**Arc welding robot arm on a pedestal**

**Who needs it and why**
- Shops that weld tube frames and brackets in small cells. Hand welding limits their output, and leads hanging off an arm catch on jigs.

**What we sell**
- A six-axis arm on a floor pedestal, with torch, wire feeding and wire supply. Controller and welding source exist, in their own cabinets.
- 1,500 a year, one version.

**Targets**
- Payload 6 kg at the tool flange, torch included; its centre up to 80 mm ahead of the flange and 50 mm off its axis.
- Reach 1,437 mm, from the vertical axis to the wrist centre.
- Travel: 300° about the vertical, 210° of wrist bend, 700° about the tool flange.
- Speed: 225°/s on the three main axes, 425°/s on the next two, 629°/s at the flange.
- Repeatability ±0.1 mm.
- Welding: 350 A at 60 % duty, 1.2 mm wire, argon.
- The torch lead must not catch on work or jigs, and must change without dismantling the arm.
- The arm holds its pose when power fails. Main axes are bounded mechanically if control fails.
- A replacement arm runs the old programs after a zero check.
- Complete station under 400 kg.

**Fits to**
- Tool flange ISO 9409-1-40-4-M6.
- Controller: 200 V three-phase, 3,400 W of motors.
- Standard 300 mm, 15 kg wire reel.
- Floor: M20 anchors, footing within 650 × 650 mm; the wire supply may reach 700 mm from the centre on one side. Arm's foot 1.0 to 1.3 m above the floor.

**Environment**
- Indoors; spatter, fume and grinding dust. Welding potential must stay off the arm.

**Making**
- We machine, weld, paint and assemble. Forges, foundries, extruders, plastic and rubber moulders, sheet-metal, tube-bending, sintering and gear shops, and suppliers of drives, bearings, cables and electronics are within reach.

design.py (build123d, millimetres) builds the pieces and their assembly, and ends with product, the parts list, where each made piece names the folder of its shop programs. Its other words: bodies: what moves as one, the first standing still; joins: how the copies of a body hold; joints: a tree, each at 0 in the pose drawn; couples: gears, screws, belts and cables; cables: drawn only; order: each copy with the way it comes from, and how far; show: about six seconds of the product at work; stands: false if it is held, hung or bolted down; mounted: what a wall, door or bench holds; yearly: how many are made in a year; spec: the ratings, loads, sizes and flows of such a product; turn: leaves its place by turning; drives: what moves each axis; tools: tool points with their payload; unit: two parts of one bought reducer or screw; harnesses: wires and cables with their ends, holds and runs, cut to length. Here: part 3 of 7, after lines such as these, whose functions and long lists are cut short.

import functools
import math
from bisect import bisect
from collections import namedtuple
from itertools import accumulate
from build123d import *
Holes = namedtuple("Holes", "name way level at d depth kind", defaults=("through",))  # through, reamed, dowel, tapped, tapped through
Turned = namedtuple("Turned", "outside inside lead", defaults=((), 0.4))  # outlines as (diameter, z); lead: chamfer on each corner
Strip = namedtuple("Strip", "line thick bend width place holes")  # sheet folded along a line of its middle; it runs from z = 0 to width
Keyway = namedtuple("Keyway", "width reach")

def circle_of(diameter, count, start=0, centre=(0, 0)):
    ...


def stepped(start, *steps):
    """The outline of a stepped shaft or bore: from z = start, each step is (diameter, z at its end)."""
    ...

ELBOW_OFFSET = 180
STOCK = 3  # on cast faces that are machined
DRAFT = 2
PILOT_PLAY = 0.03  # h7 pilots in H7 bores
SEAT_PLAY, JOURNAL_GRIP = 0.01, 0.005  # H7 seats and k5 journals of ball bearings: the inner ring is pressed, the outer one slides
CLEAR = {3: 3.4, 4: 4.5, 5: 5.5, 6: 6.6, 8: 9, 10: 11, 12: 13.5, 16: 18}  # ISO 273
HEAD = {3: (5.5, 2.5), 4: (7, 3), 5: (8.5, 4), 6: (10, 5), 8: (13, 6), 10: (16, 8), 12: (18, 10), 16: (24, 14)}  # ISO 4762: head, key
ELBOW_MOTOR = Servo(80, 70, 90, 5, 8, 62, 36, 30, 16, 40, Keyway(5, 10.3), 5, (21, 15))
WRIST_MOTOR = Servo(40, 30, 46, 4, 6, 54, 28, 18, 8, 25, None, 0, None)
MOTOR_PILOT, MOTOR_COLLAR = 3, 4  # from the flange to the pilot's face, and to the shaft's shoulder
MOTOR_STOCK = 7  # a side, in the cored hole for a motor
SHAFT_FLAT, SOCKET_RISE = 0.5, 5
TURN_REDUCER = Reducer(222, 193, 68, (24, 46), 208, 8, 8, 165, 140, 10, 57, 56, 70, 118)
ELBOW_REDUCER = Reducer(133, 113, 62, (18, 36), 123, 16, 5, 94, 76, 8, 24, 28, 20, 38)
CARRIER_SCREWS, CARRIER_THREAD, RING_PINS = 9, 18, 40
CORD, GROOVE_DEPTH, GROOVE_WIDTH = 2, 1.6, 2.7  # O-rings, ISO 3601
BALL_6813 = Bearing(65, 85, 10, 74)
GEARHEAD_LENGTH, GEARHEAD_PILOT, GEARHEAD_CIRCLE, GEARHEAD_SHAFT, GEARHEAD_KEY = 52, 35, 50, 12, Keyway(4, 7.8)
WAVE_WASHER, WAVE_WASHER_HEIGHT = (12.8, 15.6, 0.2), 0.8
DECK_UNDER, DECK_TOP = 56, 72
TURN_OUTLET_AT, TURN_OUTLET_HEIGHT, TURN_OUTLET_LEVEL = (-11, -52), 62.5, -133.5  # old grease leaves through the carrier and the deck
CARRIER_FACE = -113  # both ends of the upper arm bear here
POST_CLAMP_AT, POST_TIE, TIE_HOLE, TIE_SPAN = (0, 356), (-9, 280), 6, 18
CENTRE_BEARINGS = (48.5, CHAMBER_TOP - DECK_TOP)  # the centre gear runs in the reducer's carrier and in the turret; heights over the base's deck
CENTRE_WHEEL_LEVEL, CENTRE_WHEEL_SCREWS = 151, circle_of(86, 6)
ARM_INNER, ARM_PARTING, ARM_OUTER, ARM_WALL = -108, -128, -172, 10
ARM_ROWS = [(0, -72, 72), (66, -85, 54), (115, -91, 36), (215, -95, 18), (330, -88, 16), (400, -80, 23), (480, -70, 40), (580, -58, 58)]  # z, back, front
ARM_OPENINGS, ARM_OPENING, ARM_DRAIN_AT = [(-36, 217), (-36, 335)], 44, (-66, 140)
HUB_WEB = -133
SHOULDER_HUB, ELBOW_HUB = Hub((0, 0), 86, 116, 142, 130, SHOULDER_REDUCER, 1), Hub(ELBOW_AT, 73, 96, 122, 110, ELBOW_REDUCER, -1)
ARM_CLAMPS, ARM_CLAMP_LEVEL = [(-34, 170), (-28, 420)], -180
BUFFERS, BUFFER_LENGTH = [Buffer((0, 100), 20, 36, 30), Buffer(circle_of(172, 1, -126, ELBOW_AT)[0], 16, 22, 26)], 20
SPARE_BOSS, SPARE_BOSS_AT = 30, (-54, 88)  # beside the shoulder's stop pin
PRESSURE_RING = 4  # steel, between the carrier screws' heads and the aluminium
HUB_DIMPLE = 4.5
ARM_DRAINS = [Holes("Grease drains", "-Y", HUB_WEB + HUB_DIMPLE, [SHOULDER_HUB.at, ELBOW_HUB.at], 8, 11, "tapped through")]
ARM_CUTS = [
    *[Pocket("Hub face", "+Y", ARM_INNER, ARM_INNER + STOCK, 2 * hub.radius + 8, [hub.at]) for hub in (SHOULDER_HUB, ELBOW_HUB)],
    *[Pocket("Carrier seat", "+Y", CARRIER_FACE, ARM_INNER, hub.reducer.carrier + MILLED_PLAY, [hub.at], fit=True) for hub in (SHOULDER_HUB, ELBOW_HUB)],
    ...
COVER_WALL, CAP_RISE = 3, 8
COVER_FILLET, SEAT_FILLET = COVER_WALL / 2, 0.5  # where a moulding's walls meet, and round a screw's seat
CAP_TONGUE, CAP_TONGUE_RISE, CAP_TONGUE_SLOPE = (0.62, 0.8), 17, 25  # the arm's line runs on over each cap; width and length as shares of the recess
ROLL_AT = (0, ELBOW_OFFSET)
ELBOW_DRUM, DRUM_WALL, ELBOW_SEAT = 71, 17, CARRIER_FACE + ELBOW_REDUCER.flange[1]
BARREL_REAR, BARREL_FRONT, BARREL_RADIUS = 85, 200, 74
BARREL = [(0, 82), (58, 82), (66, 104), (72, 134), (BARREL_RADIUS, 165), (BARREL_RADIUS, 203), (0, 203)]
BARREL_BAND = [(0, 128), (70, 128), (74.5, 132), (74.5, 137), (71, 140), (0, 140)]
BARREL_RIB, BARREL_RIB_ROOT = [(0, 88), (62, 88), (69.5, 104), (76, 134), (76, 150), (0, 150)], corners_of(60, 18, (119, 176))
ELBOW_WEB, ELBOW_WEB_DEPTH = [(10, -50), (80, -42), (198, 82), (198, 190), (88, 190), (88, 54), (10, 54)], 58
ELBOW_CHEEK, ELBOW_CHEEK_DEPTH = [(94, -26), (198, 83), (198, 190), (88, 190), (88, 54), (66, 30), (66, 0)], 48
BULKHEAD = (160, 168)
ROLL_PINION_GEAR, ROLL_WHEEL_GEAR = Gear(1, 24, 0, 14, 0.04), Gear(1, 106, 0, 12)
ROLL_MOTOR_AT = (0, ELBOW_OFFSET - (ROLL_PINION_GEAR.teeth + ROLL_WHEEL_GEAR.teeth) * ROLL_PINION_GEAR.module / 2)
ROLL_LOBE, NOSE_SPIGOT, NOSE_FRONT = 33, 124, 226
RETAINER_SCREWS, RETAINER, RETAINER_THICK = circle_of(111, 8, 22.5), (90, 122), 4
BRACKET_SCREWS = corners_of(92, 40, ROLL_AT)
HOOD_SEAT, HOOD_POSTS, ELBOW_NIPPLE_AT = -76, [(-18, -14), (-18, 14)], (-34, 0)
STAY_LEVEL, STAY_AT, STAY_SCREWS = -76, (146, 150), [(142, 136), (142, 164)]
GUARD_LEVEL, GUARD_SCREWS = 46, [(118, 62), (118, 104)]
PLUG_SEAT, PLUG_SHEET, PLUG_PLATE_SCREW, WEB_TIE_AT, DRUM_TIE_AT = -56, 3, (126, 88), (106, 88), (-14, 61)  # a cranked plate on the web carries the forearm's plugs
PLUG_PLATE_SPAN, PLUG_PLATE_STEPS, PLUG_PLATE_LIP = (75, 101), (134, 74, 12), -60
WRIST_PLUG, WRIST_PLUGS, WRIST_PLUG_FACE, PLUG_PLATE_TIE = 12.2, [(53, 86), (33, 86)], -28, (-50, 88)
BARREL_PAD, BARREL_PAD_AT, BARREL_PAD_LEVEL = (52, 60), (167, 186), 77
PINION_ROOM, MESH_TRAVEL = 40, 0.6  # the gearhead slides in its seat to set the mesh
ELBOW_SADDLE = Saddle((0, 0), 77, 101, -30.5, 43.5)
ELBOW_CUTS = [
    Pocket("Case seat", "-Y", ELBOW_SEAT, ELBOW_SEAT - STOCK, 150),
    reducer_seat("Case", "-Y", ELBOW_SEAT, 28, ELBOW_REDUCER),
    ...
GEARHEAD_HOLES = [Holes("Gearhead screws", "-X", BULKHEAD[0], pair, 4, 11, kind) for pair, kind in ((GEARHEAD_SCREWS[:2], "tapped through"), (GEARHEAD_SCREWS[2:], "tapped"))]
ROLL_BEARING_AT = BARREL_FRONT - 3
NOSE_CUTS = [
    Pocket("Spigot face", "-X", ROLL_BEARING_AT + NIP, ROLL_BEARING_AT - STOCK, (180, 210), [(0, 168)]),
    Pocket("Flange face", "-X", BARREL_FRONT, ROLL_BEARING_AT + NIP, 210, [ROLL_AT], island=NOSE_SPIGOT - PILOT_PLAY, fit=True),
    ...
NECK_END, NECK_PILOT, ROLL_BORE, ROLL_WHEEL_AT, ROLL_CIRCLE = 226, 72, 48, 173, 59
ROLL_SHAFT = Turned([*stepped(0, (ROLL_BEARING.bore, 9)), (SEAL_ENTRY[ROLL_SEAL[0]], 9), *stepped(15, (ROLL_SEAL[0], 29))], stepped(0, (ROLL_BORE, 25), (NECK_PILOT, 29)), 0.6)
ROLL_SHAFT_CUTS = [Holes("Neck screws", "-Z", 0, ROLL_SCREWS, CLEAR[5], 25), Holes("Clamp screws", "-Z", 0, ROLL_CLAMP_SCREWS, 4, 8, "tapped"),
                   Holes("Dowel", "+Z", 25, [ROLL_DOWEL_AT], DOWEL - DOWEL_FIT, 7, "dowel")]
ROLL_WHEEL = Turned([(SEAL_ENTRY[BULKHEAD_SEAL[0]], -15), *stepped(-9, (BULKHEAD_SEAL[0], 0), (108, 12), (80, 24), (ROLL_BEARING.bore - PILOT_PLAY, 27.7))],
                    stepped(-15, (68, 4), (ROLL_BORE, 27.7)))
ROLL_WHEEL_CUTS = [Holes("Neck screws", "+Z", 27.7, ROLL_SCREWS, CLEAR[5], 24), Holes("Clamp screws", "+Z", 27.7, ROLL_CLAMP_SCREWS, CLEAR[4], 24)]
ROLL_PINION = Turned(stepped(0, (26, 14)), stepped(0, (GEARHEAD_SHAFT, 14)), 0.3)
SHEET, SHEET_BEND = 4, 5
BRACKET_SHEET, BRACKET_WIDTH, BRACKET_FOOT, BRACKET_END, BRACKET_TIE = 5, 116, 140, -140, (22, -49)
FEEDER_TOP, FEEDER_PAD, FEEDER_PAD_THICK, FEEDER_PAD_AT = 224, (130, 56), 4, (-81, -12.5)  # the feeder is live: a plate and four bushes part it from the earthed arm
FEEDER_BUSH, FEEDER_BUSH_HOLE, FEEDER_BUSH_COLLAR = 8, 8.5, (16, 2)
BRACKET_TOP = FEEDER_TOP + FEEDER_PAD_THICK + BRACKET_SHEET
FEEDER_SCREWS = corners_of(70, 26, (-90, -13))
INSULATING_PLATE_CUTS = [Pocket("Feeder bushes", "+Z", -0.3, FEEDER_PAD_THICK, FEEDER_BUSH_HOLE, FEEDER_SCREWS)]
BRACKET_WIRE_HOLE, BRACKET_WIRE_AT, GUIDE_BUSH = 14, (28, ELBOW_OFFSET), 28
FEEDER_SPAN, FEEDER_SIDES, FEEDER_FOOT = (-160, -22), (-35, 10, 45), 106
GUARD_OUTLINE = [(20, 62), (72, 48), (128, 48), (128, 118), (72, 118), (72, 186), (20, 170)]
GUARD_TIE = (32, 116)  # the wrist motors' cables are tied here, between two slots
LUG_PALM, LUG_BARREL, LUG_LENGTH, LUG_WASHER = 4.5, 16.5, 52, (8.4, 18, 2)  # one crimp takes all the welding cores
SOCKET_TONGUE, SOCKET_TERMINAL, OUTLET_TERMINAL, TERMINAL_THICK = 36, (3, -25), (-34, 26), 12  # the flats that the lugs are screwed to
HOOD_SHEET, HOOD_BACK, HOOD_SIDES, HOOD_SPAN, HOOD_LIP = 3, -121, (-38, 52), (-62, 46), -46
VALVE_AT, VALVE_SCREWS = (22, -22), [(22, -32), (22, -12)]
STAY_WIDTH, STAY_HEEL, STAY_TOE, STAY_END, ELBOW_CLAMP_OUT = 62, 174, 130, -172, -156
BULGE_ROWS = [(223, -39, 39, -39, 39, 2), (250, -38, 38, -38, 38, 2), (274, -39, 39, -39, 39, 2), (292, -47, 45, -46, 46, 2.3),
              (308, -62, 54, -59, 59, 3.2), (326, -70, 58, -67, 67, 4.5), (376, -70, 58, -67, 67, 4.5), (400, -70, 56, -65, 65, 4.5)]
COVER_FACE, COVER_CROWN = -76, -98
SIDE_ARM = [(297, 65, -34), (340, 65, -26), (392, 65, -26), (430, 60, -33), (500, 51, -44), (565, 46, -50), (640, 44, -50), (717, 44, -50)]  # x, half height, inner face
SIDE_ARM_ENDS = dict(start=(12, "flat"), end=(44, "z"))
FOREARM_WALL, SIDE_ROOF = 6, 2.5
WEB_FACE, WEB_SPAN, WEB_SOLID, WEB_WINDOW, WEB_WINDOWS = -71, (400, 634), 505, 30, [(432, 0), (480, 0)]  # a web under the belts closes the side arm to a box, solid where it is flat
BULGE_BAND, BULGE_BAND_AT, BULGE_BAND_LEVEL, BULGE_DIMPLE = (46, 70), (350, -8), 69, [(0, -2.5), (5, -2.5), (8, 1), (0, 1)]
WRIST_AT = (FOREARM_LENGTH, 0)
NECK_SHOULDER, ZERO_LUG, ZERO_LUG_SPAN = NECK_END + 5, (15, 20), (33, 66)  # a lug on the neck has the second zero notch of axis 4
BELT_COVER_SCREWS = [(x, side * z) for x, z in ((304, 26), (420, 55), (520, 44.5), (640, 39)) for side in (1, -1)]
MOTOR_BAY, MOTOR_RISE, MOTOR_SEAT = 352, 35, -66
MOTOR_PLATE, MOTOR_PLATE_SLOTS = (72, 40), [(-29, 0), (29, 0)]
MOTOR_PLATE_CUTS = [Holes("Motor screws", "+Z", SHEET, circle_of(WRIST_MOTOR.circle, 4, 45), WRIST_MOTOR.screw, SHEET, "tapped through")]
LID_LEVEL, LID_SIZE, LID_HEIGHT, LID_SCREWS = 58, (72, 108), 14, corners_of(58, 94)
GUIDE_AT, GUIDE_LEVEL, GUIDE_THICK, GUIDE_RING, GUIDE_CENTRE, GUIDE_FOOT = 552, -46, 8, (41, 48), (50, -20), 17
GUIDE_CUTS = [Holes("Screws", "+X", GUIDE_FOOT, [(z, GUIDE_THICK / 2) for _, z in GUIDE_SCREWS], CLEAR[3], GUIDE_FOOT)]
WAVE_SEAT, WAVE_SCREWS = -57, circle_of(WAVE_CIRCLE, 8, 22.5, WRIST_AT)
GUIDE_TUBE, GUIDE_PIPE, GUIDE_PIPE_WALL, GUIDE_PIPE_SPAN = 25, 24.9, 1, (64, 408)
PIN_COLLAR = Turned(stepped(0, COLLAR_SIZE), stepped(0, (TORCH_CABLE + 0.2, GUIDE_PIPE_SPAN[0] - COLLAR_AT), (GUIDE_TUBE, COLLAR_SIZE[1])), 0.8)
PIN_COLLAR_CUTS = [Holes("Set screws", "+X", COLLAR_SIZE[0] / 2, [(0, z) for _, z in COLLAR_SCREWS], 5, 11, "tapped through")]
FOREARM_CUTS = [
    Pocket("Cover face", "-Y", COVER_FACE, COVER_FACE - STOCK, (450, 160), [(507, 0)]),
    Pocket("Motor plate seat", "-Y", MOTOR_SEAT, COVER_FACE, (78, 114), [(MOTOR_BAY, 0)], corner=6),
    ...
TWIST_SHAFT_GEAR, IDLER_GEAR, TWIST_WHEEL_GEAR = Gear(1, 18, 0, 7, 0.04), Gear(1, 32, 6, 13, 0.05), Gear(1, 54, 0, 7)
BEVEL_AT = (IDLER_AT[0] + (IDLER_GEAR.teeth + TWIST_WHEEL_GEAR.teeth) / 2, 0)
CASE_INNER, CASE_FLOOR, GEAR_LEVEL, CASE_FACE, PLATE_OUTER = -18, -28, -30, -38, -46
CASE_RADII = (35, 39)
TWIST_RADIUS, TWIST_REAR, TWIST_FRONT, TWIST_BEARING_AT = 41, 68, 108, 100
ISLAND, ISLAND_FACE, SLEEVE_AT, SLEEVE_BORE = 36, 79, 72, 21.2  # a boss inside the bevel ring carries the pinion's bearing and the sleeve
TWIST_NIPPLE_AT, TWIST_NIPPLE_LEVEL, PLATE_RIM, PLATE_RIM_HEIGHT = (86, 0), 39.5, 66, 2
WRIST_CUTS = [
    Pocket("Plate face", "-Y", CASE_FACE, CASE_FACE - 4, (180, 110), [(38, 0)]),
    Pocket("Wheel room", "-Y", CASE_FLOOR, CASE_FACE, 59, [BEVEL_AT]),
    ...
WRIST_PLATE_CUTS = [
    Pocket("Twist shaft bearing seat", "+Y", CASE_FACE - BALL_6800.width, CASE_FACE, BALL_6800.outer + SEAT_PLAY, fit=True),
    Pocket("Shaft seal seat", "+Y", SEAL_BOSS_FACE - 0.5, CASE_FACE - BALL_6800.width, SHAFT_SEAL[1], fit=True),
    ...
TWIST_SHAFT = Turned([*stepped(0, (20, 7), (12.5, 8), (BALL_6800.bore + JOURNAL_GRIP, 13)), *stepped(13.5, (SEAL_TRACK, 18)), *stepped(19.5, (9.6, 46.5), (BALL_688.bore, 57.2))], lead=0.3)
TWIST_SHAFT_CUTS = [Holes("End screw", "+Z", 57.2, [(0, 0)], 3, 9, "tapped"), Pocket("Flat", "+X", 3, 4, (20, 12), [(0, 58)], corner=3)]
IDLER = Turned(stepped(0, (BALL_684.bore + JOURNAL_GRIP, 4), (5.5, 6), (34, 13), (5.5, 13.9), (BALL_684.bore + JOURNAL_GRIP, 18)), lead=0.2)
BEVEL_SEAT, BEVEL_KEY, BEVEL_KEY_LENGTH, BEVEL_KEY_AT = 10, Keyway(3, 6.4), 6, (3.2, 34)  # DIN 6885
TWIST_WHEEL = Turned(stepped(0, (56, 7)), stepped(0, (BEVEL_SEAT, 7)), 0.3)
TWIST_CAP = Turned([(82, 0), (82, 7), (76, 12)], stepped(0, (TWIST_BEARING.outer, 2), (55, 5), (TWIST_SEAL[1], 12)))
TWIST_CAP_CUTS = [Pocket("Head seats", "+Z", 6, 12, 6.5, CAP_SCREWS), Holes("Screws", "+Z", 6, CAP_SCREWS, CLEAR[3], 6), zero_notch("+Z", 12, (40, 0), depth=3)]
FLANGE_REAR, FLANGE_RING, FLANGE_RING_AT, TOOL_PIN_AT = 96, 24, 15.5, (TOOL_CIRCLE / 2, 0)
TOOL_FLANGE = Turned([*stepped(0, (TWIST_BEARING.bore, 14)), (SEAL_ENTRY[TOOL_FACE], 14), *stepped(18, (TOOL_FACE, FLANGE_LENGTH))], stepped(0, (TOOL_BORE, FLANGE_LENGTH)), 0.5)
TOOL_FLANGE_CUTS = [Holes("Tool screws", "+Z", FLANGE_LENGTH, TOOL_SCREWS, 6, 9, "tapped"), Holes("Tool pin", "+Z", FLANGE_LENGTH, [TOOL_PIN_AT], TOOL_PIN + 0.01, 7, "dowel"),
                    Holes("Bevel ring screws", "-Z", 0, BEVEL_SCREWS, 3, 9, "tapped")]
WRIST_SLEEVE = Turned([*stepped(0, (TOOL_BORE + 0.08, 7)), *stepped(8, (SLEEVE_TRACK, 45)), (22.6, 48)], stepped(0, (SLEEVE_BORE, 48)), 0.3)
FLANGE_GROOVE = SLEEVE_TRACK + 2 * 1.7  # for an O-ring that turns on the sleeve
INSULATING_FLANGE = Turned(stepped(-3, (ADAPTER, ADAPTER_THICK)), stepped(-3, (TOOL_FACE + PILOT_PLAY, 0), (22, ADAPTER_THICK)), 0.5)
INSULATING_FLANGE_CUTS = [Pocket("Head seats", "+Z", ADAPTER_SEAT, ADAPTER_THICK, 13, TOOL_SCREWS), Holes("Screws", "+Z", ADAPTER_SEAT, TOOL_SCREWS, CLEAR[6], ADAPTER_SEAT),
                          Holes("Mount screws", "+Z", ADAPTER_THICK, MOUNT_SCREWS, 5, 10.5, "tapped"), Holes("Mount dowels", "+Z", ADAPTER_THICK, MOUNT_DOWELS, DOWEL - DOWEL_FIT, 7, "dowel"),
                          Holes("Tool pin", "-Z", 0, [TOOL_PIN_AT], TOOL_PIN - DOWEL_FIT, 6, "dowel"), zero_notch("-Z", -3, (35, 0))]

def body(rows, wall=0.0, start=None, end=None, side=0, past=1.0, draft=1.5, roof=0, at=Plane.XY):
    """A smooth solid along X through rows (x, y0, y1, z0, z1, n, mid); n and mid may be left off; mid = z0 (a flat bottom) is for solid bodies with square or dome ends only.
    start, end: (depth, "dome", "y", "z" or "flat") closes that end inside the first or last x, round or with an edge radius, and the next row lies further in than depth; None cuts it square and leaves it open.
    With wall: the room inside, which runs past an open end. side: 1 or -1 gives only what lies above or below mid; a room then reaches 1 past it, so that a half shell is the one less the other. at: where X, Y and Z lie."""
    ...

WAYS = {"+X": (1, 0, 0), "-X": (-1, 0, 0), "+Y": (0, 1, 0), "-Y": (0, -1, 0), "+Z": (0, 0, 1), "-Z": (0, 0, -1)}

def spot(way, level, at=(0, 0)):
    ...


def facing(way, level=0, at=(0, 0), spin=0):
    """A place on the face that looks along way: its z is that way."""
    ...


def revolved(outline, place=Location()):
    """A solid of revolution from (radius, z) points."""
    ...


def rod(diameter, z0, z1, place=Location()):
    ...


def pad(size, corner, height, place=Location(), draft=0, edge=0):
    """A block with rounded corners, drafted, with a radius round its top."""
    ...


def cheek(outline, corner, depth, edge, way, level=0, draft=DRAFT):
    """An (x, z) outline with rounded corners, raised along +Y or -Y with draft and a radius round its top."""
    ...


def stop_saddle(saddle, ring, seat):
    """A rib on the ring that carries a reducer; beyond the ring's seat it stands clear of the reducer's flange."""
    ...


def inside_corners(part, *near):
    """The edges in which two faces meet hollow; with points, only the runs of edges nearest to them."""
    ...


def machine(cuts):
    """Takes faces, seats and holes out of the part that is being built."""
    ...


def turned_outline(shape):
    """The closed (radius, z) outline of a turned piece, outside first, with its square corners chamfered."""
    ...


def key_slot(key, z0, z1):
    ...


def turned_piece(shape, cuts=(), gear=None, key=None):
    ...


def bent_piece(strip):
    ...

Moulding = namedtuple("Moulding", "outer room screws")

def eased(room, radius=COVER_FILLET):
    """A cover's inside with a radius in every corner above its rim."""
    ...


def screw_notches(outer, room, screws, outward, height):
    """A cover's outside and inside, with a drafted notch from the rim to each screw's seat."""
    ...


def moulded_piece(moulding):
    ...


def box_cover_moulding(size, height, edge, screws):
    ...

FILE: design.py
# ================================================================ upper arm
ALONG_ARM = Plane((0, 0, 0), (0, 0, 1), (0, 1, 0))


def arm_rows():
    return [(z, back, front, ARM_OUTER + 1, ARM_INNER - 3, (7, 3.2), ARM_PARTING) for z, back, front in ARM_ROWS]


@functools.cache
def upper_arm_outside():
    with BuildPart() as arm:
        add(body(arm_rows(), at=ALONG_ARM, draft=DRAFT))
        for hub in (SHOULDER_HUB, ELBOW_HUB):
            rim, recess = hub.cap / 2 + 1, hub.recess / 2 - STOCK
            with BuildSketch(Plane.XY.offset(hub.at[1])) as outline:
                Polygon((0, HUB_WEB - STOCK), (recess - 2, HUB_WEB - STOCK), (recess, ARM_OUTER - STOCK), (rim, ARM_OUTER - STOCK), (rim + 3, -156), (hub.radius - 1, -148),
                        (hub.radius, ARM_PARTING), (hub.radius - 1, ARM_INNER + STOCK), (0, ARM_INNER + STOCK), align=None)
                fillet(outline.vertices().filter_by_position(Axis.Y, -157, -147), 7)
            revolve(axis=Axis(spot("+Y", 0, hub.at), (0, 1, 0)))
        add([revolved([(0, 0), (hub.recess / 2 - STOCK - 2, 0), (hub.recess / 2 - STOCK, 39), (0, 39)], facing("-Y", HUB_WEB - STOCK, hub.at))
             for hub in (SHOULDER_HUB, ELBOW_HUB)], mode=Mode.SUBTRACT)
        add([pad((72, 34), 8, 28, facing("-Y", ARM_CLAMP_LEVEL + 25, at), 4) for at in ARM_CLAMPS])
        fillet(inside_corners(arm.part, (0, ARM_PARTING, 505), *[spot("+Y", ARM_OUTER, at) for at in ARM_CLAMPS], *[spot("+Y", HUB_WEB, hub.at) for hub in (SHOULDER_HUB, ELBOW_HUB)]), 5)
        add([revolved([(0, 0), (buffer.thread + 1.6, 0), (buffer.thread + 1, 23), (0, 23)], facing("+Y", ARM_PARTING, buffer.at)) for buffer in BUFFERS])
        add(revolved([(0, 0), (SPARE_BOSS / 2 + 0.6, 0), (SPARE_BOSS / 2, 23), (0, 23)], facing("+Y", ARM_PARTING, SPARE_BOSS_AT)))
        add([revolved([(0, -HUB_DIMPLE), (8, -HUB_DIMPLE), (12, 10), (0, 10)], facing(toward, level, at))
             for toward, level in (("-Y", HUB_WEB), ("+Y", CARRIER_FACE)) for at in ARM_DRAINS[0].at], mode=Mode.SUBTRACT)
    return arm.part


@functools.cache
def upper_arm_room():
    with BuildPart() as room:
        add(body(arm_rows()[2:-1], ARM_WALL, (16, "flat"), (16, "flat"), at=ALONG_ARM))
        add([rod(ARM_OPENING, 0, 25, facing("+Y", ARM_INNER - 25, at)) for at in ARM_OPENINGS])
    return room.part


def make_upper_arm():
    with BuildPart() as arm:
        add(upper_arm_outside())
        add(upper_arm_room(), mode=Mode.SUBTRACT)
        machine(ARM_DRAINS + ARM_CUTS)
    return arm.part


def pressure_ring(hub):
    with BuildPart() as ring:
        with BuildSketch():
            Circle(hub.recess / 2 - 1)
            Circle(hub.reducer.circle - hub.recess / 2 + 1, mode=Mode.SUBTRACT)
            with PolarLocations(hub.reducer.circle / 2, CARRIER_SCREWS):
                Circle(CLEAR[hub.reducer.screw] / 2, mode=Mode.SUBTRACT)
        extrude(amount=PRESSURE_RING)
    return ring.part


def make_shoulder_pressure_ring():
    return pressure_ring(SHOULDER_HUB)


def make_elbow_pressure_ring():
    return pressure_ring(ELBOW_HUB)


@functools.cache
def hub_cap_moulding(hub):
    rim, dome, (width, length) = hub.cap / 2, hub.recess / 2, (round(share * hub.recess) for share in CAP_TONGUE)
    tongue = lambda wall: pad((width - 2.2 * wall, length - 2.2 * wall), width / 2, CAP_TONGUE_RISE - wall, Pos(0, hub.toward * (dome - length / 2)), CAP_TONGUE_SLOPE, 9 - wall)
    with BuildPart() as outer:
        with BuildSketch(Plane.XZ):
            with BuildLine():
                Polyline((0, CAP_RISE + COVER_WALL), (0, 0), (rim, 0), (rim - 0.1, COVER_WALL), (dome + 1, COVER_WALL))
                TangentArc((0, CAP_RISE + COVER_WALL), (dome + 1, COVER_WALL), tangent=(1, 0))
            make_face()
        revolve(axis=Axis.Z)
        add(tongue(0))
        fillet(inside_corners(outer.part, (0, 0, CAP_RISE)), COVER_FILLET)
    with BuildPart() as room:
        with BuildSketch(Plane.XZ):
            with BuildLine():
                Polyline((0, CAP_RISE), (0, 0), (dome, 0))
                TangentArc((0, CAP_RISE), (dome, 0), tangent=(1, 0))
            make_face()
        revolve(axis=Axis.Z)
        add(tongue(COVER_WALL))
        fillet(inside_corners(room.part, (0, 0, CAP_RISE)), COVER_FILLET + COVER_WALL)
    return Moulding(outer.part, room.part, circle_of(hub.cap_circle, 4, 45))


def make_shoulder_cap():
    return moulded_piece(hub_cap_moulding(SHOULDER_HUB))


def make_elbow_cap():
    return moulded_piece(hub_cap_moulding(ELBOW_HUB))


# ================================================================ elbow
@functools.cache
def elbow_outside():
    with BuildPart() as elbow:
        with BuildSketch(Plane.XY.offset(ELBOW_OFFSET)):
            with BuildLine():
                flank = [(x, r) for r, x in BARREL]
                Spline(*flank[1:5], tangents=((1, 0.42), (1, 0)))
                Polyline(*flank[4:], *flank[:2])
            make_face()
        revolve(axis=Axis(spot("+X", 0, ROLL_AT), (1, 0, 0)))
        add(revolved([(0, -STOCK), (ELBOW_DRUM - 4, -STOCK), (ELBOW_DRUM, 0), (ELBOW_DRUM - 2.8, STOCK - ELBOW_SEAT), (0, STOCK - ELBOW_SEAT)], facing("-Y")))
        add(cheek(ELBOW_WEB, 20, ELBOW_WEB_DEPTH, 14, "-Y"))
        add(cheek(ELBOW_CHEEK, 20, ELBOW_CHEEK_DEPTH, 16, "+Y"))
        fillet(inside_corners(elbow.part, (140, ELBOW_CHEEK_DEPTH, 126)), 3)
        add(rod(2 * ROLL_LOBE, 150, BARREL_FRONT + STOCK, facing("+X", 0, ROLL_MOTOR_AT)))
        add(pad((46, 58), 8, 35, facing("-Y", STAY_LEVEL + 32, STAY_AT), 4))
        add(cheek([(HOOD_SEAT - 4, -24), (-50, -24), (-50, 24), (HOOD_SEAT - 4, 24)], 4, 44, 2, "-Y"))
        fillet(inside_corners(elbow.part, spot("-Y", STAY_LEVEL, STAY_AT)), 3)
        add(stop_saddle(ELBOW_SADDLE, ELBOW_DRUM, ELBOW_SEAT))
        add(pad(BARREL_PAD, 8, 20, facing("+Y", BARREL_PAD_LEVEL - 20, BARREL_PAD_AT), 4, 2))
        add(revolved(BARREL_BAND, facing("+X", 0, ROLL_AT, 90)))
        add(cheek(BARREL_RIB_ROOT, 6, 80, 0, "+Y") & revolved(BARREL_RIB, facing("+X", 0, ROLL_AT, 90)))
    return elbow.part


@functools.cache
def elbow_rooms():  # motor bay, bulkhead and gear chamber of axis 4, and the grease chamber of axis 3
    rear, front, back_wall, front_wall = BARREL_REAR - STOCK, BARREL_FRONT + STOCK, BULKHEAD[0] - STOCK, BULKHEAD[1] + STOCK
    with BuildPart() as barrel:
        add(revolved([(0, rear), (41, rear), (41, 104), (58, 116), (64, 140), (64, back_wall - 4), (60, back_wall), (41, back_wall), (41, front_wall),
                      (57, front_wall), (59, front_wall + 2), (59, front), (0, front)], facing("+X", 0, ROLL_AT)))
        add([rod(60, rear, back_wall, facing("+X", 0, ROLL_MOTOR_AT)), rod(PINION_ROOM, front_wall, front, facing("+X", 0, ROLL_MOTOR_AT))])
        for way, depth in (("-Y", ELBOW_WEB_DEPTH - 10), ("+Y", ELBOW_CHEEK_DEPTH - 10)):
            add(cheek([(92, -10), (back_wall - 1, 56), (back_wall - 1, 160), (110, 160), (98, 100), (98, 48), (78, 26), (78, 6)], 11, depth, 8, way))
        add(cheek([(55, -32), (78, -32), (118, 14), (118, 44), (50, 44), (62, 12)], 6, ELBOW_WEB_DEPTH - 21, 4, "-Y", -10))
    bore, pilot = ELBOW_REDUCER.body / 2 - STOCK, ELBOW_MOTOR.pilot / 2 - MOTOR_STOCK
    drum = revolved([(0, -STOCK), (pilot, -STOCK), (pilot, DRUM_WALL), (bore - 4, DRUM_WALL), (bore, DRUM_WALL + 4), (bore, STOCK - ELBOW_SEAT), (0, STOCK - ELBOW_SEAT)], facing("-Y"))
    return [barrel.part, drum]


def make_elbow():
    with BuildPart() as elbow:
        add(elbow_outside())
        add(elbow_rooms(), mode=Mode.SUBTRACT)
        machine(ELBOW_CUTS + GEARHEAD_HOLES)
    return elbow.part


@functools.cache
def roll_housing_outside():
    rear, front, bore = ROLL_BEARING_AT - STOCK, NOSE_FRONT + STOCK, 42
    with BuildPart() as nose:
        with BuildSketch(Plane.XY.offset(ELBOW_OFFSET)):
            with BuildLine():
                Polyline((front, 53), (front, bore + 1.5), (rear, bore), (rear, BARREL_RADIUS + 0.3), (BARREL_FRONT + 4, BARREL_RADIUS - 0.1))
                TangentArc((BARREL_FRONT + 4, BARREL_RADIUS - 0.1), (front, 53), tangent=(1, -0.15))
            make_face()
        revolve(axis=Axis(spot("+X", 0, ROLL_AT), (1, 0, 0)))
        with BuildPart() as lobe:  # closes the pinion's room
            add(revolved([(0, rear), (ROLL_LOBE + 0.3, rear), (ROLL_LOBE - 0.3, rear + 17), (0, rear + 17)], facing("+X", 0, ROLL_MOTOR_AT)))
            fillet(lobe.faces().sort_by(Axis.X)[-1].edges(), 7)
            add(rod(110, rear, front, facing("+X", 0, ROLL_AT)), mode=Mode.SUBTRACT)
    return nose.part


def make_roll_housing():
    with BuildPart() as nose:
        add(roll_housing_outside())
        machine(NOSE_CUTS)
    return nose.part


def make_roll_retainer():
    with BuildPart() as ring:
        with BuildSketch():
            Circle(RETAINER[1] / 2)
            Circle(RETAINER[0] / 2, mode=Mode.SUBTRACT)
            with Locations(*RETAINER_SCREWS):
                Circle(CLEAR[4] / 2, mode=Mode.SUBTRACT)
        extrude(amount=RETAINER_THICK)
    return ring.part


def make_roll_shaft():
    return turned_piece(ROLL_SHAFT, ROLL_SHAFT_CUTS)


def make_roll_wheel():
    return turned_piece(ROLL_WHEEL, ROLL_WHEEL_CUTS, ROLL_WHEEL_GEAR)


def make_roll_pinion():
    return turned_piece(ROLL_PINION, gear=ROLL_PINION_GEAR, key=GEARHEAD_KEY)


def feeder_bracket_strip():
    x, z = BARREL_REAR - BRACKET_SHEET / 2, BRACKET_TOP - BRACKET_SHEET / 2
    return Strip([(x, BRACKET_FOOT), (x, z), (BRACKET_END, z)], BRACKET_SHEET, SHEET_BEND, BRACKET_WIDTH, facing("-Y", BRACKET_WIDTH / 2),
                 [Holes("Bracket screws", "+X", BARREL_REAR, BRACKET_SCREWS, CLEAR[6], BRACKET_SHEET), Holes("Guide bush", "+X", BARREL_REAR, [ROLL_AT], GUIDE_BUSH, BRACKET_SHEET),
                  Holes("Wire grommet", "+X", BARREL_REAR, [BRACKET_WIRE_AT], BRACKET_WIRE_HOLE, BRACKET_SHEET), Holes("Feeder bushes", "+Z", BRACKET_TOP, FEEDER_SCREWS, FEEDER_BUSH_HOLE, BRACKET_SHEET),
                  Holes("Tie hole", "+Z", BRACKET_TOP, [BRACKET_TIE], TIE_HOLE, BRACKET_SHEET),
                  Holes("Way to the lug's screw", "+Z", BRACKET_TOP, [(FEEDER_SPAN[1] + OUTLET_TERMINAL[1], OUTLET_TERMINAL[0])], LUG_WASHER[1] + 2, BRACKET_SHEET)])


def make_feeder_bracket():
    return bent_piece(feeder_bracket_strip())


def make_insulating_plate():
    with BuildPart() as plate:
        add(pad(FEEDER_PAD, 6, FEEDER_PAD_THICK, Pos(*FEEDER_PAD_AT)))
        machine(INSULATING_PLATE_CUTS)
    return plate.part


def valve_hood_strip():
    x, y = HOOD_BACK - HOOD_SHEET / 2, HOOD_SIDES[1] - HOOD_SHEET / 2
    return Strip([(x, HOOD_SIDES[0]), (x, y), (HOOD_LIP, y)], HOOD_SHEET, HOOD_SHEET, HOOD_SPAN[1] - HOOD_SPAN[0], Pos(0, 0, HOOD_SPAN[0]),
                 [Holes("Hood screws", "+X", HOOD_BACK, HOOD_POSTS, CLEAR[8], HOOD_SHEET), Holes("Valve screws", "+X", HOOD_BACK, VALVE_SCREWS, CLEAR[4], HOOD_SHEET)])


def make_valve_hood():
    return bent_piece(valve_hood_strip())


def make_motor_guard():
    with BuildPart() as guard:
        with BuildSketch() as outline:
            Polygon(*GUARD_OUTLINE, align=None)
            fillet(outline.vertices(), 8)
            with Locations(*GUARD_SCREWS):
                Circle(CLEAR[5] / 2, mode=Mode.SUBTRACT)
            with Locations(GUARD_TIE):
                with GridLocations(10, 0, 2, 1):
                    SlotOverall(9, SHEET, rotation=90, mode=Mode.SUBTRACT)
        extrude(amount=SHEET)
    return guard.part


def plug_plate_strip():
    (toe, crank, lip), (low, high) = PLUG_PLATE_STEPS, PLUG_PLATE_SPAN
    foot, web = PLUG_SEAT - PLUG_SHEET / 2, WRIST_PLUG_FACE - PLUG_SHEET / 2
    return Strip([(toe, foot), (crank, foot), (crank, web), (lip, web), (lip, PLUG_PLATE_LIP)], PLUG_SHEET, PLUG_SHEET, high - low, Pos(0, 0, low),
                 [Holes("Screws", "+Y", PLUG_SEAT, [PLUG_PLATE_SCREW, WEB_TIE_AT], CLEAR[6], PLUG_SHEET), Holes("Sockets", "+Y", WRIST_PLUG_FACE, WRIST_PLUGS, WRIST_PLUG, PLUG_SHEET),
                  Holes("Tie hole", "+X", lip + PLUG_SHEET / 2, [PLUG_PLATE_TIE], TIE_HOLE, PLUG_SHEET)])


def make_plug_plate():
    return bent_piece(plug_plate_strip())


def cable_stay_strip():
    x, y = STAY_HEEL - SHEET / 2, STAY_LEVEL - SHEET / 2
    return Strip([(STAY_TOE, y), (x, y), (x, STAY_END)], SHEET, SHEET_BEND, STAY_WIDTH, Pos(0, 0, STAY_AT[1] - STAY_WIDTH / 2),
                 [Holes("Stay screws", "+Y", STAY_LEVEL, STAY_SCREWS, CLEAR[6], SHEET), Holes("Clamp screw", "+X", STAY_HEEL, [(ELBOW_CLAMP_OUT, STAY_AT[1])], CLEAR[6], SHEET)])


def make_cable_stay():
    return bent_piece(cable_stay_strip())


# ================================================================ forearm
ALONG_SIDE = Plane((0, 0, 0), (1, 0, 0), (0, 1, 0))


def side_arm_rows():
    return [(x, -half, half, COVER_CROWN, inner, 5, COVER_FACE - STOCK) for x, half, inner in SIDE_ARM]


def drafted_end(solid, way, level):
    """Lets a flat end fall away to both sides of a parting at z = 0."""
    for side in (1, -1):
        inward = -Vector(WAYS[way]) - Vector(0, 0, side * math.tan(math.radians(1.3)))
        solid = solid.split(Plane(Vector(spot(way, level)) - Vector(WAYS[way]) * 0.2, z_dir=inward))
    return solid

@functools.cache
def forearm_outside():
    with BuildPart() as forearm:
        add(drafted_end(body(BULGE_ROWS, end=(14, "flat"), draft=DRAFT), "+X", BULGE_ROWS[-1][0]))
        add(drafted_end(body(side_arm_rows(), side=1, roof=SIDE_ROOF, at=ALONG_SIDE, **SIDE_ARM_ENDS), "-X", SIDE_ARM[0][0]))
        fillet(inside_corners(forearm.part), 5)
        add(pad(LID_SIZE, 9, 32, facing("+Y", LID_LEVEL + STOCK - 32, (MOTOR_BAY, 0))))
        add(pad((16, 42), 8, 12, facing("+Y", GUIDE_LEVEL + STOCK - 12, (GUIDE_AT, 0))))
        add(pad(ZERO_LUG, 4, ZERO_LUG_SPAN[1] - ZERO_LUG_SPAN[0], Pos(NECK_SHOULDER - STOCK + ZERO_LUG[0] / 2, 0, ZERO_LUG_SPAN[0]), DRAFT, 2))
        add([pad(BULGE_BAND, 10, 10, facing(way, side * (BULGE_BAND_LEVEL - 10), BULGE_BAND_AT), 10, 1.5) for way, side in (("+Z", 1), ("-Z", -1))])
        add([revolved(BULGE_DIMPLE, facing(way, side * BULGE_BAND_LEVEL, BULGE_BAND_AT)) for way, side in (("+Z", 1), ("-Z", -1))], mode=Mode.SUBTRACT)
    return forearm.part


@functools.cache
def forearm_room():  # the neck's bore, the motor bay and the belt trough
    with BuildPart() as trough:
        add(body(side_arm_rows(), FOREARM_WALL + 1, side=1, roof=SIDE_ROOF, at=ALONG_SIDE, **SIDE_ARM_ENDS))
        add(pad((120, 150), 0, 60, facing("+Y", MOTOR_SEAT - STOCK, (MOTOR_BAY - 8, 0))), mode=Mode.SUBTRACT)
        add(pad((110, 110), 0, 30, facing("+Y", WAVE_SEAT - 11, WRIST_AT)), mode=Mode.SUBTRACT)
        for start, thick in ((WEB_SPAN[0], FOREARM_WALL), (WEB_SOLID, 40)):
            add(pad((WEB_SPAN[1] - start, 150), 0, thick, facing("+Y", WEB_FACE, ((start + WEB_SPAN[1]) / 2, 0))), mode=Mode.SUBTRACT)
        add([rod(WEB_WINDOW, -1, FOREARM_WALL + 1, facing("+Y", WEB_FACE, at)) for at in WEB_WINDOWS])
        add([rod(11, 0, 60, facing("+Y", COVER_FACE - 10, at)) for at in BELT_COVER_SCREWS], mode=Mode.SUBTRACT)
    with BuildPart() as room:
        add(trough.part)
        add(revolved([(0, NECK_END - STOCK - 1), (ROLL_BORE / 2, NECK_END - STOCK - 1), (ROLL_BORE / 2, 246), (30, 256), (30, 280), (0, 280)], facing("+X")))
        for x, size, corner, middle in ((276, (62, 62), 30, 0), (296, (76, 78), 34, 0), (312, (92, 104), 24, -3), (328, (99, 116), 12, -3.5), (384, (99, 116), 12, -3.5)):
            with BuildSketch(Plane(facing("+X", x, (middle, 0)))):
                RectangleRounded(*size, corner)
        loft(ruled=True)
        add(pad((40, 107), 6, 26, facing("+Y", MOTOR_SEAT - STOCK - 1, (MOTOR_BAY, 0))))
        add(pad((46, 98), 10, 26, facing("+Y", LID_LEVEL + STOCK - 26, (MOTOR_BAY, 0))))
    return room.part


def make_forearm():
    with BuildPart() as forearm:
        add(forearm_outside())
        add(forearm_room(), mode=Mode.SUBTRACT)
        machine(FOREARM_CUTS)
    return forearm.part


@functools.cache
def belt_cover_moulding():
    height = COVER_FACE - COVER_CROWN
    rows = [(x, -half, half, -height, height, 5, 0) for x, half, _ in SIDE_ARM]
    outward = [(-1, 0) if x < MOTOR_BAY else (0, math.copysign(1, z)) for x, z in BELT_COVER_SCREWS]
    outer, room = (body(rows, wall, side=1, **SIDE_ARM_ENDS).split(Plane(Pos(SIDE_ARM[0][0] + wall + 0.1, 0, 0) * Rot(0, 90 + DRAFT, 0))) for wall in (0, COVER_WALL))
    return screw_notches(outer, eased(room, COVER_WALL), BELT_COVER_SCREWS, outward, height)


def make_belt_cover():
    return moulded_piece(belt_cover_moulding())


def motor_lid_moulding():
    return box_cover_moulding(LID_SIZE, LID_HEIGHT, 8, tuple(LID_SCREWS))


def make_motor_lid():
    return moulded_piece(motor_lid_moulding())


def make_motor_plate():  # slides to tighten the belt
    with BuildPart() as plate:
        with BuildSketch():
            RectangleRounded(*MOTOR_PLATE, 5)
            Circle(WRIST_MOTOR.pilot / 2 + 0.15, mode=Mode.SUBTRACT)
            with Locations(*MOTOR_PLATE_SLOTS):
                SlotOverall(7.5, CLEAR[4], mode=Mode.SUBTRACT)
        extrude(amount=SHEET)
        machine(MOTOR_PLATE_CUTS)
    return plate.part


def make_guide_pipe():
    with BuildPart() as pipe:
        with BuildSketch():
            Circle(GUIDE_PIPE / 2)
            Circle(GUIDE_TUBE / 2 - GUIDE_PIPE_WALL, mode=Mode.SUBTRACT)
        extrude(amount=GUIDE_PIPE_SPAN[1] - GUIDE_PIPE_SPAN[0])
    return pipe.part


def make_pin_collar():
    return turned_piece(PIN_COLLAR, PIN_COLLAR_CUTS)


def make_guide_ring():  # open at the top, where the torch cable is laid in
    with BuildPart() as guide:
        with BuildSketch() as outline:
            with Locations(GUIDE_CENTRE):
                Circle(GUIDE_RING[1])
                Circle(GUIDE_RING[0], mode=Mode.SUBTRACT)
            Rectangle(GUIDE_CENTRE[0] + 8, GUIDE_RING[1], align=Align.MIN, mode=Mode.SUBTRACT)
            Rectangle(GUIDE_FOOT, 36, align=(Align.MIN, Align.CENTER))
            fillet(outline.vertices().filter_by_position(Axis.X, GUIDE_FOOT - 1, GUIDE_CENTRE[0] + 9), 2.5)
        extrude(amount=GUIDE_THICK)
        machine(GUIDE_CUTS)
    return guide.part


# ================================================================ wrist
def gear_case_outline(plane):
    (small, large), length = CASE_RADII, BEVEL_AT[0]
    s = (large - small) / length
    c = math.sqrt(1 - s * s)
    with BuildSketch(plane) as outline:
        with BuildLine():
            for side in (1, -1):
                Line((-small * s, side * small * c), (length - large * s, side * large * c))
            ThreePointArc((-small * s, small * c), (-small, 0), (-small * s, -small * c))
            ThreePointArc((length - large * s, large * c), (length + large, 0), (length - large * s, -large * c))
        make_face()
    return outline.sketch


@functools.cache
def wrist_outside():
    with BuildPart() as case:
        extrude(gear_case_outline(Plane(facing("+Y", CASE_FACE - STOCK))), CASE_INNER - CASE_FACE + STOCK)
        fillet(case.faces().sort_by(Axis.Y)[-1].edges(), 5)
    with BuildPart() as ring:
        add(rod(2 * TWIST_RADIUS, TWIST_REAR, TWIST_FRONT + STOCK, facing("+X", spin=90)))
        fillet(ring.faces().sort_by(Axis.X)[0].edges(), 5)
    with BuildPart() as wrist:
        add([drafted_end(case.part, "+Y", CASE_INNER), drafted_end(ring.part, "-X", TWIST_REAR).split(Plane(facing("+Y", CASE_FACE - 2)))])
        add(revolved([(0, 0), (18, 0), (12, 7), (0, 7.4)], facing("+Y", CASE_INNER - 1.2, BEVEL_AT)))  # boss over the bevel shaft's bearing
    return wrist.part


def wrist_room():  # for the bevel ring
    floor, mouth = TWIST_REAR + 6, TWIST_FRONT + 2 * STOCK
    return revolved([(0, ISLAND_FACE), (ISLAND / 2, ISLAND_FACE), (ISLAND / 2, floor + 1.2), (ISLAND / 2 + 1.2, floor), (29.5, floor), (29.5, mouth), (0, mouth)], facing("+X"))


def make_wrist_housing():
    with BuildPart() as wrist:
        add(wrist_outside())
        add(wrist_room(), mode=Mode.SUBTRACT)
        machine(WRIST_CUTS)
    return wrist.part


def make_wrist_plate():
    with BuildPart() as plate:
        extrude(gear_case_outline(Plane(facing("+Y", CASE_FACE))), PLATE_OUTER - PLATE_RIM_HEIGHT - CASE_FACE)
        machine(WRIST_PLATE_CUTS)
    return plate.part


def make_twist_shaft():
    return turned_piece(TWIST_SHAFT, TWIST_SHAFT_CUTS, TWIST_SHAFT_GEAR)


def make_idler():
    return turned_piece(IDLER, gear=IDLER_GEAR)


def make_twist_wheel():
    return turned_piece(TWIST_WHEEL, gear=TWIST_WHEEL_GEAR, key=BEVEL_KEY)


def make_twist_cap():
    return turned_piece(TWIST_CAP, TWIST_CAP_CUTS)


def make_tool_flange():
    with BuildPart() as flange:
        add(turned_piece(TOOL_FLANGE, TOOL_FLANGE_CUTS))
        add(rod(FLANGE_GROOVE, FLANGE_RING_AT - GROOVE_WIDTH / 2, FLANGE_RING_AT + GROOVE_WIDTH / 2), mode=Mode.SUBTRACT)
    return flange.part


def make_wrist_sleeve():
    return turned_piece(WRIST_SLEEVE)


def make_insulating_flange():
    return turned_piece(INSULATING_FLANGE, INSULATING_FLANGE_CUTS)


# ================================================================ bought parts
def socket_screw(size, length):  # ISO 4762
    head, key = HEAD[size]
    with BuildPart() as screw:
        add(revolved([(0, -length), (size * 0.4, -length), (size / 2, size / 10 - length), (size / 2, 0), (head / 2, 0), (head / 2, size * 0.9), (head / 2 - size / 10, size), (0, size)]))
        with BuildSketch(Plane.XY.offset(size)):
            RegularPolygon(key / 2, 6, major_radius=False)
        extrude(amount=-0.55 * size, mode=Mode.SUBTRACT)
    return screw.part


def washer(bore, outer, thick):
    return revolved([(bore / 2, 0), (outer / 2, 0), (outer / 2, thick), (bore / 2, thick)])


def make_wave_washer():  # three waves, drawn 0.3 higher than it sits
    bore, outer, thick = WAVE_WASHER
    rise = (WAVE_WASHER_HEIGHT + 0.3 - thick) / 2
    rims = [Edge.make_spline([(x, y, rise * (1 - math.cos(k * math.pi / 4))) for k, (x, y) in enumerate(circle_of(d, 24))], periodic=True, parameters=list(range(25))) for d in (bore, outer)]
    with BuildPart() as spring:
        add(Solid.extrude(Face.make_surface_from_curves(*rims), (0, 0, thick)))
    return spring.part


def dowel(diameter, length):  # ISO 2338
    return revolved(turned_outline(Turned(stepped(0, (diameter, length)), lead=diameter / 10)))


def o_ring(bore, cord=CORD):
    with BuildPart() as ring:
        Torus((bore + cord) / 2, cord / 2)
    return ring.part


def lip_seal(shaft, outer, width):
    r, h = shaft / 2, (outer - shaft) / 2
    section = [(0.93, 0), (1, 0.1), (1, 0.9), (0.93, 1), (0.72, 1), (0.72, 0.28), (0.3, 0.28), (0.25, 0.42), (0.42, 0.62), (0.42, 0.85), (0.23, 0.95), (0, 0.72), (0.2, 0.28), (0.22, 0)]
    return revolved([(r + a * h, b * width) for a, b in section])


def ball_ring(bearing, inner):
    return washer(bearing.bore, bearing.split, bearing.width) if inner else washer(bearing.split + 0.4, bearing.outer, bearing.width)


def centre_bearing_ring(inner):  # the row of balls is drawn as a bead on the inner ring
    with BuildPart() as ring:
        add(ball_ring(BALL_6813, inner))
        with Locations((0, 0, BALL_6813.width / 2)):
            Torus(BALL_6813.split / 2, 2.5 if inner else 2.55, mode=Mode.ADD if inner else Mode.SUBTRACT)
    return ring.part


def roller_ring(bearing, inner):  # the row of crossed rollers is drawn as a ridge on the inner ring
    pitch, roller, middle = bearing.split / 2, bearing.width * 0.27, bearing.width / 2
    back, race = (bearing.bore / 2, pitch - 0.25) if inner else (bearing.outer / 2, pitch + 0.25)
    return revolved([(back, 0), (race, 0), (race, middle - roller), (race + roller, middle), (race, middle + roller), (race, bearing.width), (back, bearing.width)])


def hexagon(across, z0, z1):
    with BuildPart() as prism:
        with BuildSketch(Plane.XY.offset(z0)):
            RegularPolygon(across / 2, 6, major_radius=False)
        extrude(amount=z1 - z0)
    return prism.part


def motor_length(motor):
    return motor.stator + motor.brake + motor.encoder


def motor_sockets(motor):
    """The mouths of the power and the encoder socket, and the way out of them."""
    if motor.sockets:
        return [(motor.side / 2 + 8, 0, -motor.stator - motor.brake / 2), (motor.side * 0.4 + 8, 0, motor.encoder / 2 - motor_length(motor))], (1, 0, 0)
    return [(x, 0, -motor_length(motor) - SOCKET_RISE) for x in (-6, 8)], (0, 0, -1)


def servo_stator(motor):
    with BuildPart() as stator:
        add(pad((motor.side, motor.side), motor.side * 0.09, motor.flange, Pos(0, 0, -motor.flange)))
        with BuildSketch():
            RegularPolygon(min(motor.side, motor.circle - HEAD[motor.screw][0] - 1) / 2, 8, major_radius=False, rotation=22.5)
        extrude(amount=-motor.stator)
        add(revolved(turned_outline(Turned(stepped(-1, (motor.pilot - PILOT_PLAY, MOTOR_PILOT))))))
        with PolarLocations(motor.circle / 2, 4, 45):
            Hole(CLEAR[motor.screw] / 2, motor.flange)
        add(rod(motor.side * 0.55 + 1, -motor.flange - 6, 4 - motor.stator), mode=Mode.SUBTRACT)
        add(rod(motor.shaft + 4.1, MOTOR_PILOT, -motor.stator), mode=Mode.SUBTRACT)
    return stator.part


def servo_brake(motor):
    end = -motor.stator - motor.brake
    with BuildPart() as brake:
        add(revolved(turned_outline(Turned(stepped(end, (motor.side * 0.94, -motor.stator)), lead=motor.side / 40))))
        if motor.sockets:
            add(rod(motor.sockets[0], 0, motor.side / 2 + 8, facing("+X", 0, motor_sockets(motor)[0][0][1:])))
        add(rod(motor.side * 0.7 + 1, -motor.stator - 7.5, -motor.stator - 12.5), mode=Mode.SUBTRACT)
        add(rod(motor.shaft + 4.1, -motor.stator, end), mode=Mode.SUBTRACT)
    return brake.part


def servo_encoder(motor):
    end = -motor_length(motor)
    with BuildPart() as encoder:
        add(rod(motor.side * (0.8 if motor.key else 0.92), end, end + motor.encoder))
        fillet(encoder.faces().sort_by(Axis.Z)[0].edges(), motor.side / 14)
        if motor.key:  # the seam of the end cap, and its four screws
            add(washer(motor.side * 0.4, motor.side * 0.44, 1.5).moved(Pos(0, 0, end)), mode=Mode.SUBTRACT)
            add([washer(4.4, 6, 1.5).moved(Pos(*at, end)) for at in circle_of(motor.side * 0.55, 4, 45)], mode=Mode.SUBTRACT)
        if motor.sockets:
            add(rod(motor.sockets[1], 0, motor.side * 0.4 + 8, facing("+X", 0, motor_sockets(motor)[0][1][1:])))
        else:
            add([pad((12, 10), 1, SOCKET_RISE, Pos(mouth)) for mouth in motor_sockets(motor)[0]])
        add(rod(motor.side * 0.55 + 2, end + motor.encoder - 9, end + motor.encoder), mode=Mode.SUBTRACT)
    return encoder.part


def servo_rotor(motor):
    disc = -motor.stator - motor.brake - 5
    with BuildPart() as rotor:
        add(rod(motor.shaft + 4, disc, MOTOR_COLLAR))
        add(revolved(turned_outline(Turned(stepped(0, (motor.shaft - 0.01, motor.shaft_length))))))
        add(rod(motor.side * 0.55, -motor.flange - 6.1, 4.1 - motor.stator))  # magnets
        add(rod(motor.side * 0.7, -motor.stator - 8, -motor.stator - 12))  # brake disc
        add(rod(motor.side * 0.55, disc - 1.5, disc))  # code disc
        if motor.key:
            add(key_slot(Keyway(motor.key.width, motor.key.reach - 0.3), MOTOR_COLLAR + 4, motor.shaft_length - 2))
            add(rod(motor.end_screw, motor.shaft_length - 16, motor.shaft_length), mode=Mode.SUBTRACT)
        else:
            add(pad((2, 8), 0, motor.shaft_length, Pos(motor.shaft / 2 - SHAFT_FLAT + 1, 0, MOTOR_COLLAR)), mode=Mode.SUBTRACT)
    return rotor.part


def reducer_levels(reducer):
    """Where the output flange, the two discs and the holding flange end."""
    return [round(reducer.length * share) for share in (0.33, 0.5, 0.67, 0.84)]


def cycloid_case(reducer):
    r, bore, (flange_from, seat) = (reducer.body - PILOT_PLAY) / 2, reducer.carrier / 2 + 0.1, reducer.flange
    first, _, last, _ = reducer_levels(reducer)
    races = [point for z in (last + 5.5, first - 7) for point in ((bore, z + 3.1), (bore + 3.1, z), (bore, z - 3.1))]
    with BuildPart() as case:
        add(revolved([(bore, 6), (r, 6), (r, flange_from), (reducer.outer / 2, flange_from), (reducer.outer / 2, seat), (r, seat), (r, seat + 5), (r - GROOVE_DEPTH, seat + 5),
                      (r - GROOVE_DEPTH, seat + 5 + GROOVE_WIDTH), (r, seat + 5 + GROOVE_WIDTH), (r, reducer.length - 1), (r - 1, reducer.length), (bore, reducer.length), *races]))
        add([rod(reducer.carrier / 28, first + 0.5, last, Pos(*at)) for at in circle_of(2 * bore + 0.4, RING_PINS, 4.5)])
        with Locations((0, 0, seat)):
            with PolarLocations(reducer.case_circle / 2, reducer.case_count):
                Hole(CLEAR[reducer.case_screw] / 2, seat - flange_from)
    return case.part


def cycloid_carrier(reducer):  # the main bearings' balls are drawn as ridges
    r, bore, groove = (reducer.carrier - PILOT_PLAY) / 2, reducer.bore / 2, reducer.ring / 2
    first, _, last, back = reducer_levels(reducer)
    ridge = lambda z: [(r, z - 3), (r + 3, z), (r, z + 3)]
    with BuildPart() as carrier:
        add(revolved([(bore, 0), (groove, 0), (groove, GROOVE_DEPTH), (groove + GROOVE_WIDTH, GROOVE_DEPTH), (groove + GROOVE_WIDTH, 0), (r - 0.5, 0), (r, 0.5),
                      *ridge(first - 7), (r, first), (bore, first)]))
        add([rod(reducer.carrier / 9, first - 1, last + 1, Pos(*at)) for at in circle_of(2 * reducer.crank, 3, 60)])
        add(revolved([(bore, last + 0.5), (r, last + 0.5), *ridge(last + 5.5), (r, back), (bore, back)]))
        add([rod(reducer.carrier / 10, 4, back, Pos(*at)) for at in circle_of(2 * reducer.crank, 3)], mode=Mode.SUBTRACT)
        add([rod(reducer.screw, 0, CARRIER_THREAD, Pos(*at)) for at in circle_of(reducer.circle, CARRIER_SCREWS)], mode=Mode.SUBTRACT)
    return carrier.part


def make_turn_reducer_carrier():  # with the seat of the centre gear's lower bearing, and a way for old grease
    first, _, last, back = reducer_levels(TURN_REDUCER)
    with BuildPart() as carrier:
        add(cycloid_carrier(TURN_REDUCER))
        add([rod(BALL_6813.split + 3, last, back), rod(BALL_6813.outer, CENTRE_BEARINGS[0], back), rod(8, 0, first, Pos(*TURN_OUTLET_AT))], mode=Mode.SUBTRACT)
    return carrier.part


def cycloid_throw(reducer):
    return round(reducer.carrier / 130, 1)


def cycloid_disc(reducer):  # drawn at rest on its cranks, just clear of the pins
    throw, lobes, (first, middle, last, _) = cycloid_throw(reducer), RING_PINS - 1, reducer_levels(reducer)
    mean = reducer.carrier * (1 / 2 - 1 / 56) - 2 * throw
    with BuildPart() as disc:
        with BuildSketch():
            with BuildLine():
                flanks, tips, roots = (circle_of(2 * radius, 4 * lobes) for radius in (mean, mean + throw, mean - throw))
                for k in range(0, 4 * lobes, 2):
                    ThreePointArc(flanks[k - 2], (tips if k % 4 else roots)[k - 1], flanks[k])
            make_face()
            Circle(reducer.bore / 2 + throw + 0.5, mode=Mode.SUBTRACT)
            with PolarLocations(reducer.crank, 3):
                Circle(reducer.carrier / 13, mode=Mode.SUBTRACT)
            with PolarLocations(reducer.crank, 3, 60):
                Circle(reducer.carrier / 18 + throw + 0.5, mode=Mode.SUBTRACT)
        extrude(amount=min(middle - first, last - middle) - 0.5)
    return disc.part


def cycloid_discs(reducer):
    return [Pos(side * cycloid_throw(reducer), 0, z + 0.5) for side, z in zip((1, -1), reducer_levels(reducer))]


def cycloid_crank(reducer):
    first, middle, last, back = reducer_levels(reducer)
    with BuildPart() as crank:
        add(rod(reducer.carrier / 10, 4, reducer.length))
        add([rod(reducer.carrier / 6.5, 0, min(middle - first, last - middle) - 0.5, place) for place in cycloid_discs(reducer)])
        add(rod(2 * reducer.crank - reducer.sun - 0.6, back + 2, reducer.length))  # spur wheel
    return crank.part


def cycloid_cranks(reducer):
    return [Pos(*at) for at in circle_of(2 * reducer.crank, 3)]


def input_gear_end(reducer):
    return -CARRIER_FACE - reducer_levels(reducer)[3] - 1


def cycloid_input(reducer, motor):  # drawn from the motor's flange
    hub_end = -CARRIER_FACE - reducer.length - 2
    with BuildPart() as gear:
        add(revolved(turned_outline(Turned(stepped(MOTOR_COLLAR, (motor.shaft + 12, hub_end), (reducer.sun, input_gear_end(reducer))),
                                           stepped(MOTOR_COLLAR, (motor.shaft, motor.shaft_length + 1), (CLEAR[motor.end_screw], input_gear_end(reducer)))))))
        add(key_slot(motor.key, MOTOR_COLLAR, motor.shaft_length), mode=Mode.SUBTRACT)
    return gear.part


def make_turn_reducer_input():  # the centre gear, with a flange for the wheel; a bearing is pressed on its upper journal, and the lower one slides into the reducer's
    seat, (lower, upper), journal, sun = CENTRE_WHEEL_LEVEL - DECK_TOP, CENTRE_BEARINGS, BALL_6813.bore + 2 * JOURNAL_GRIP, TURN_REDUCER.sun - PILOT_PLAY
    top = upper + BALL_6813.width
    with BuildPart() as sleeve:
        add(revolved(turned_outline(Turned(stepped(lower, (BALL_6813.bore - SEAT_PLAY, lower + BALL_6813.width), (sun, TURN_REDUCER.length + 0.5), (98, seat), (sun, upper), (journal, top)),
                                           stepped(lower, (TURN_REDUCER.bore, top))))))
        add([rod(5, seat - 9.5, seat, Pos(*at)) for at in CENTRE_WHEEL_SCREWS], mode=Mode.SUBTRACT)
    return sleeve.part
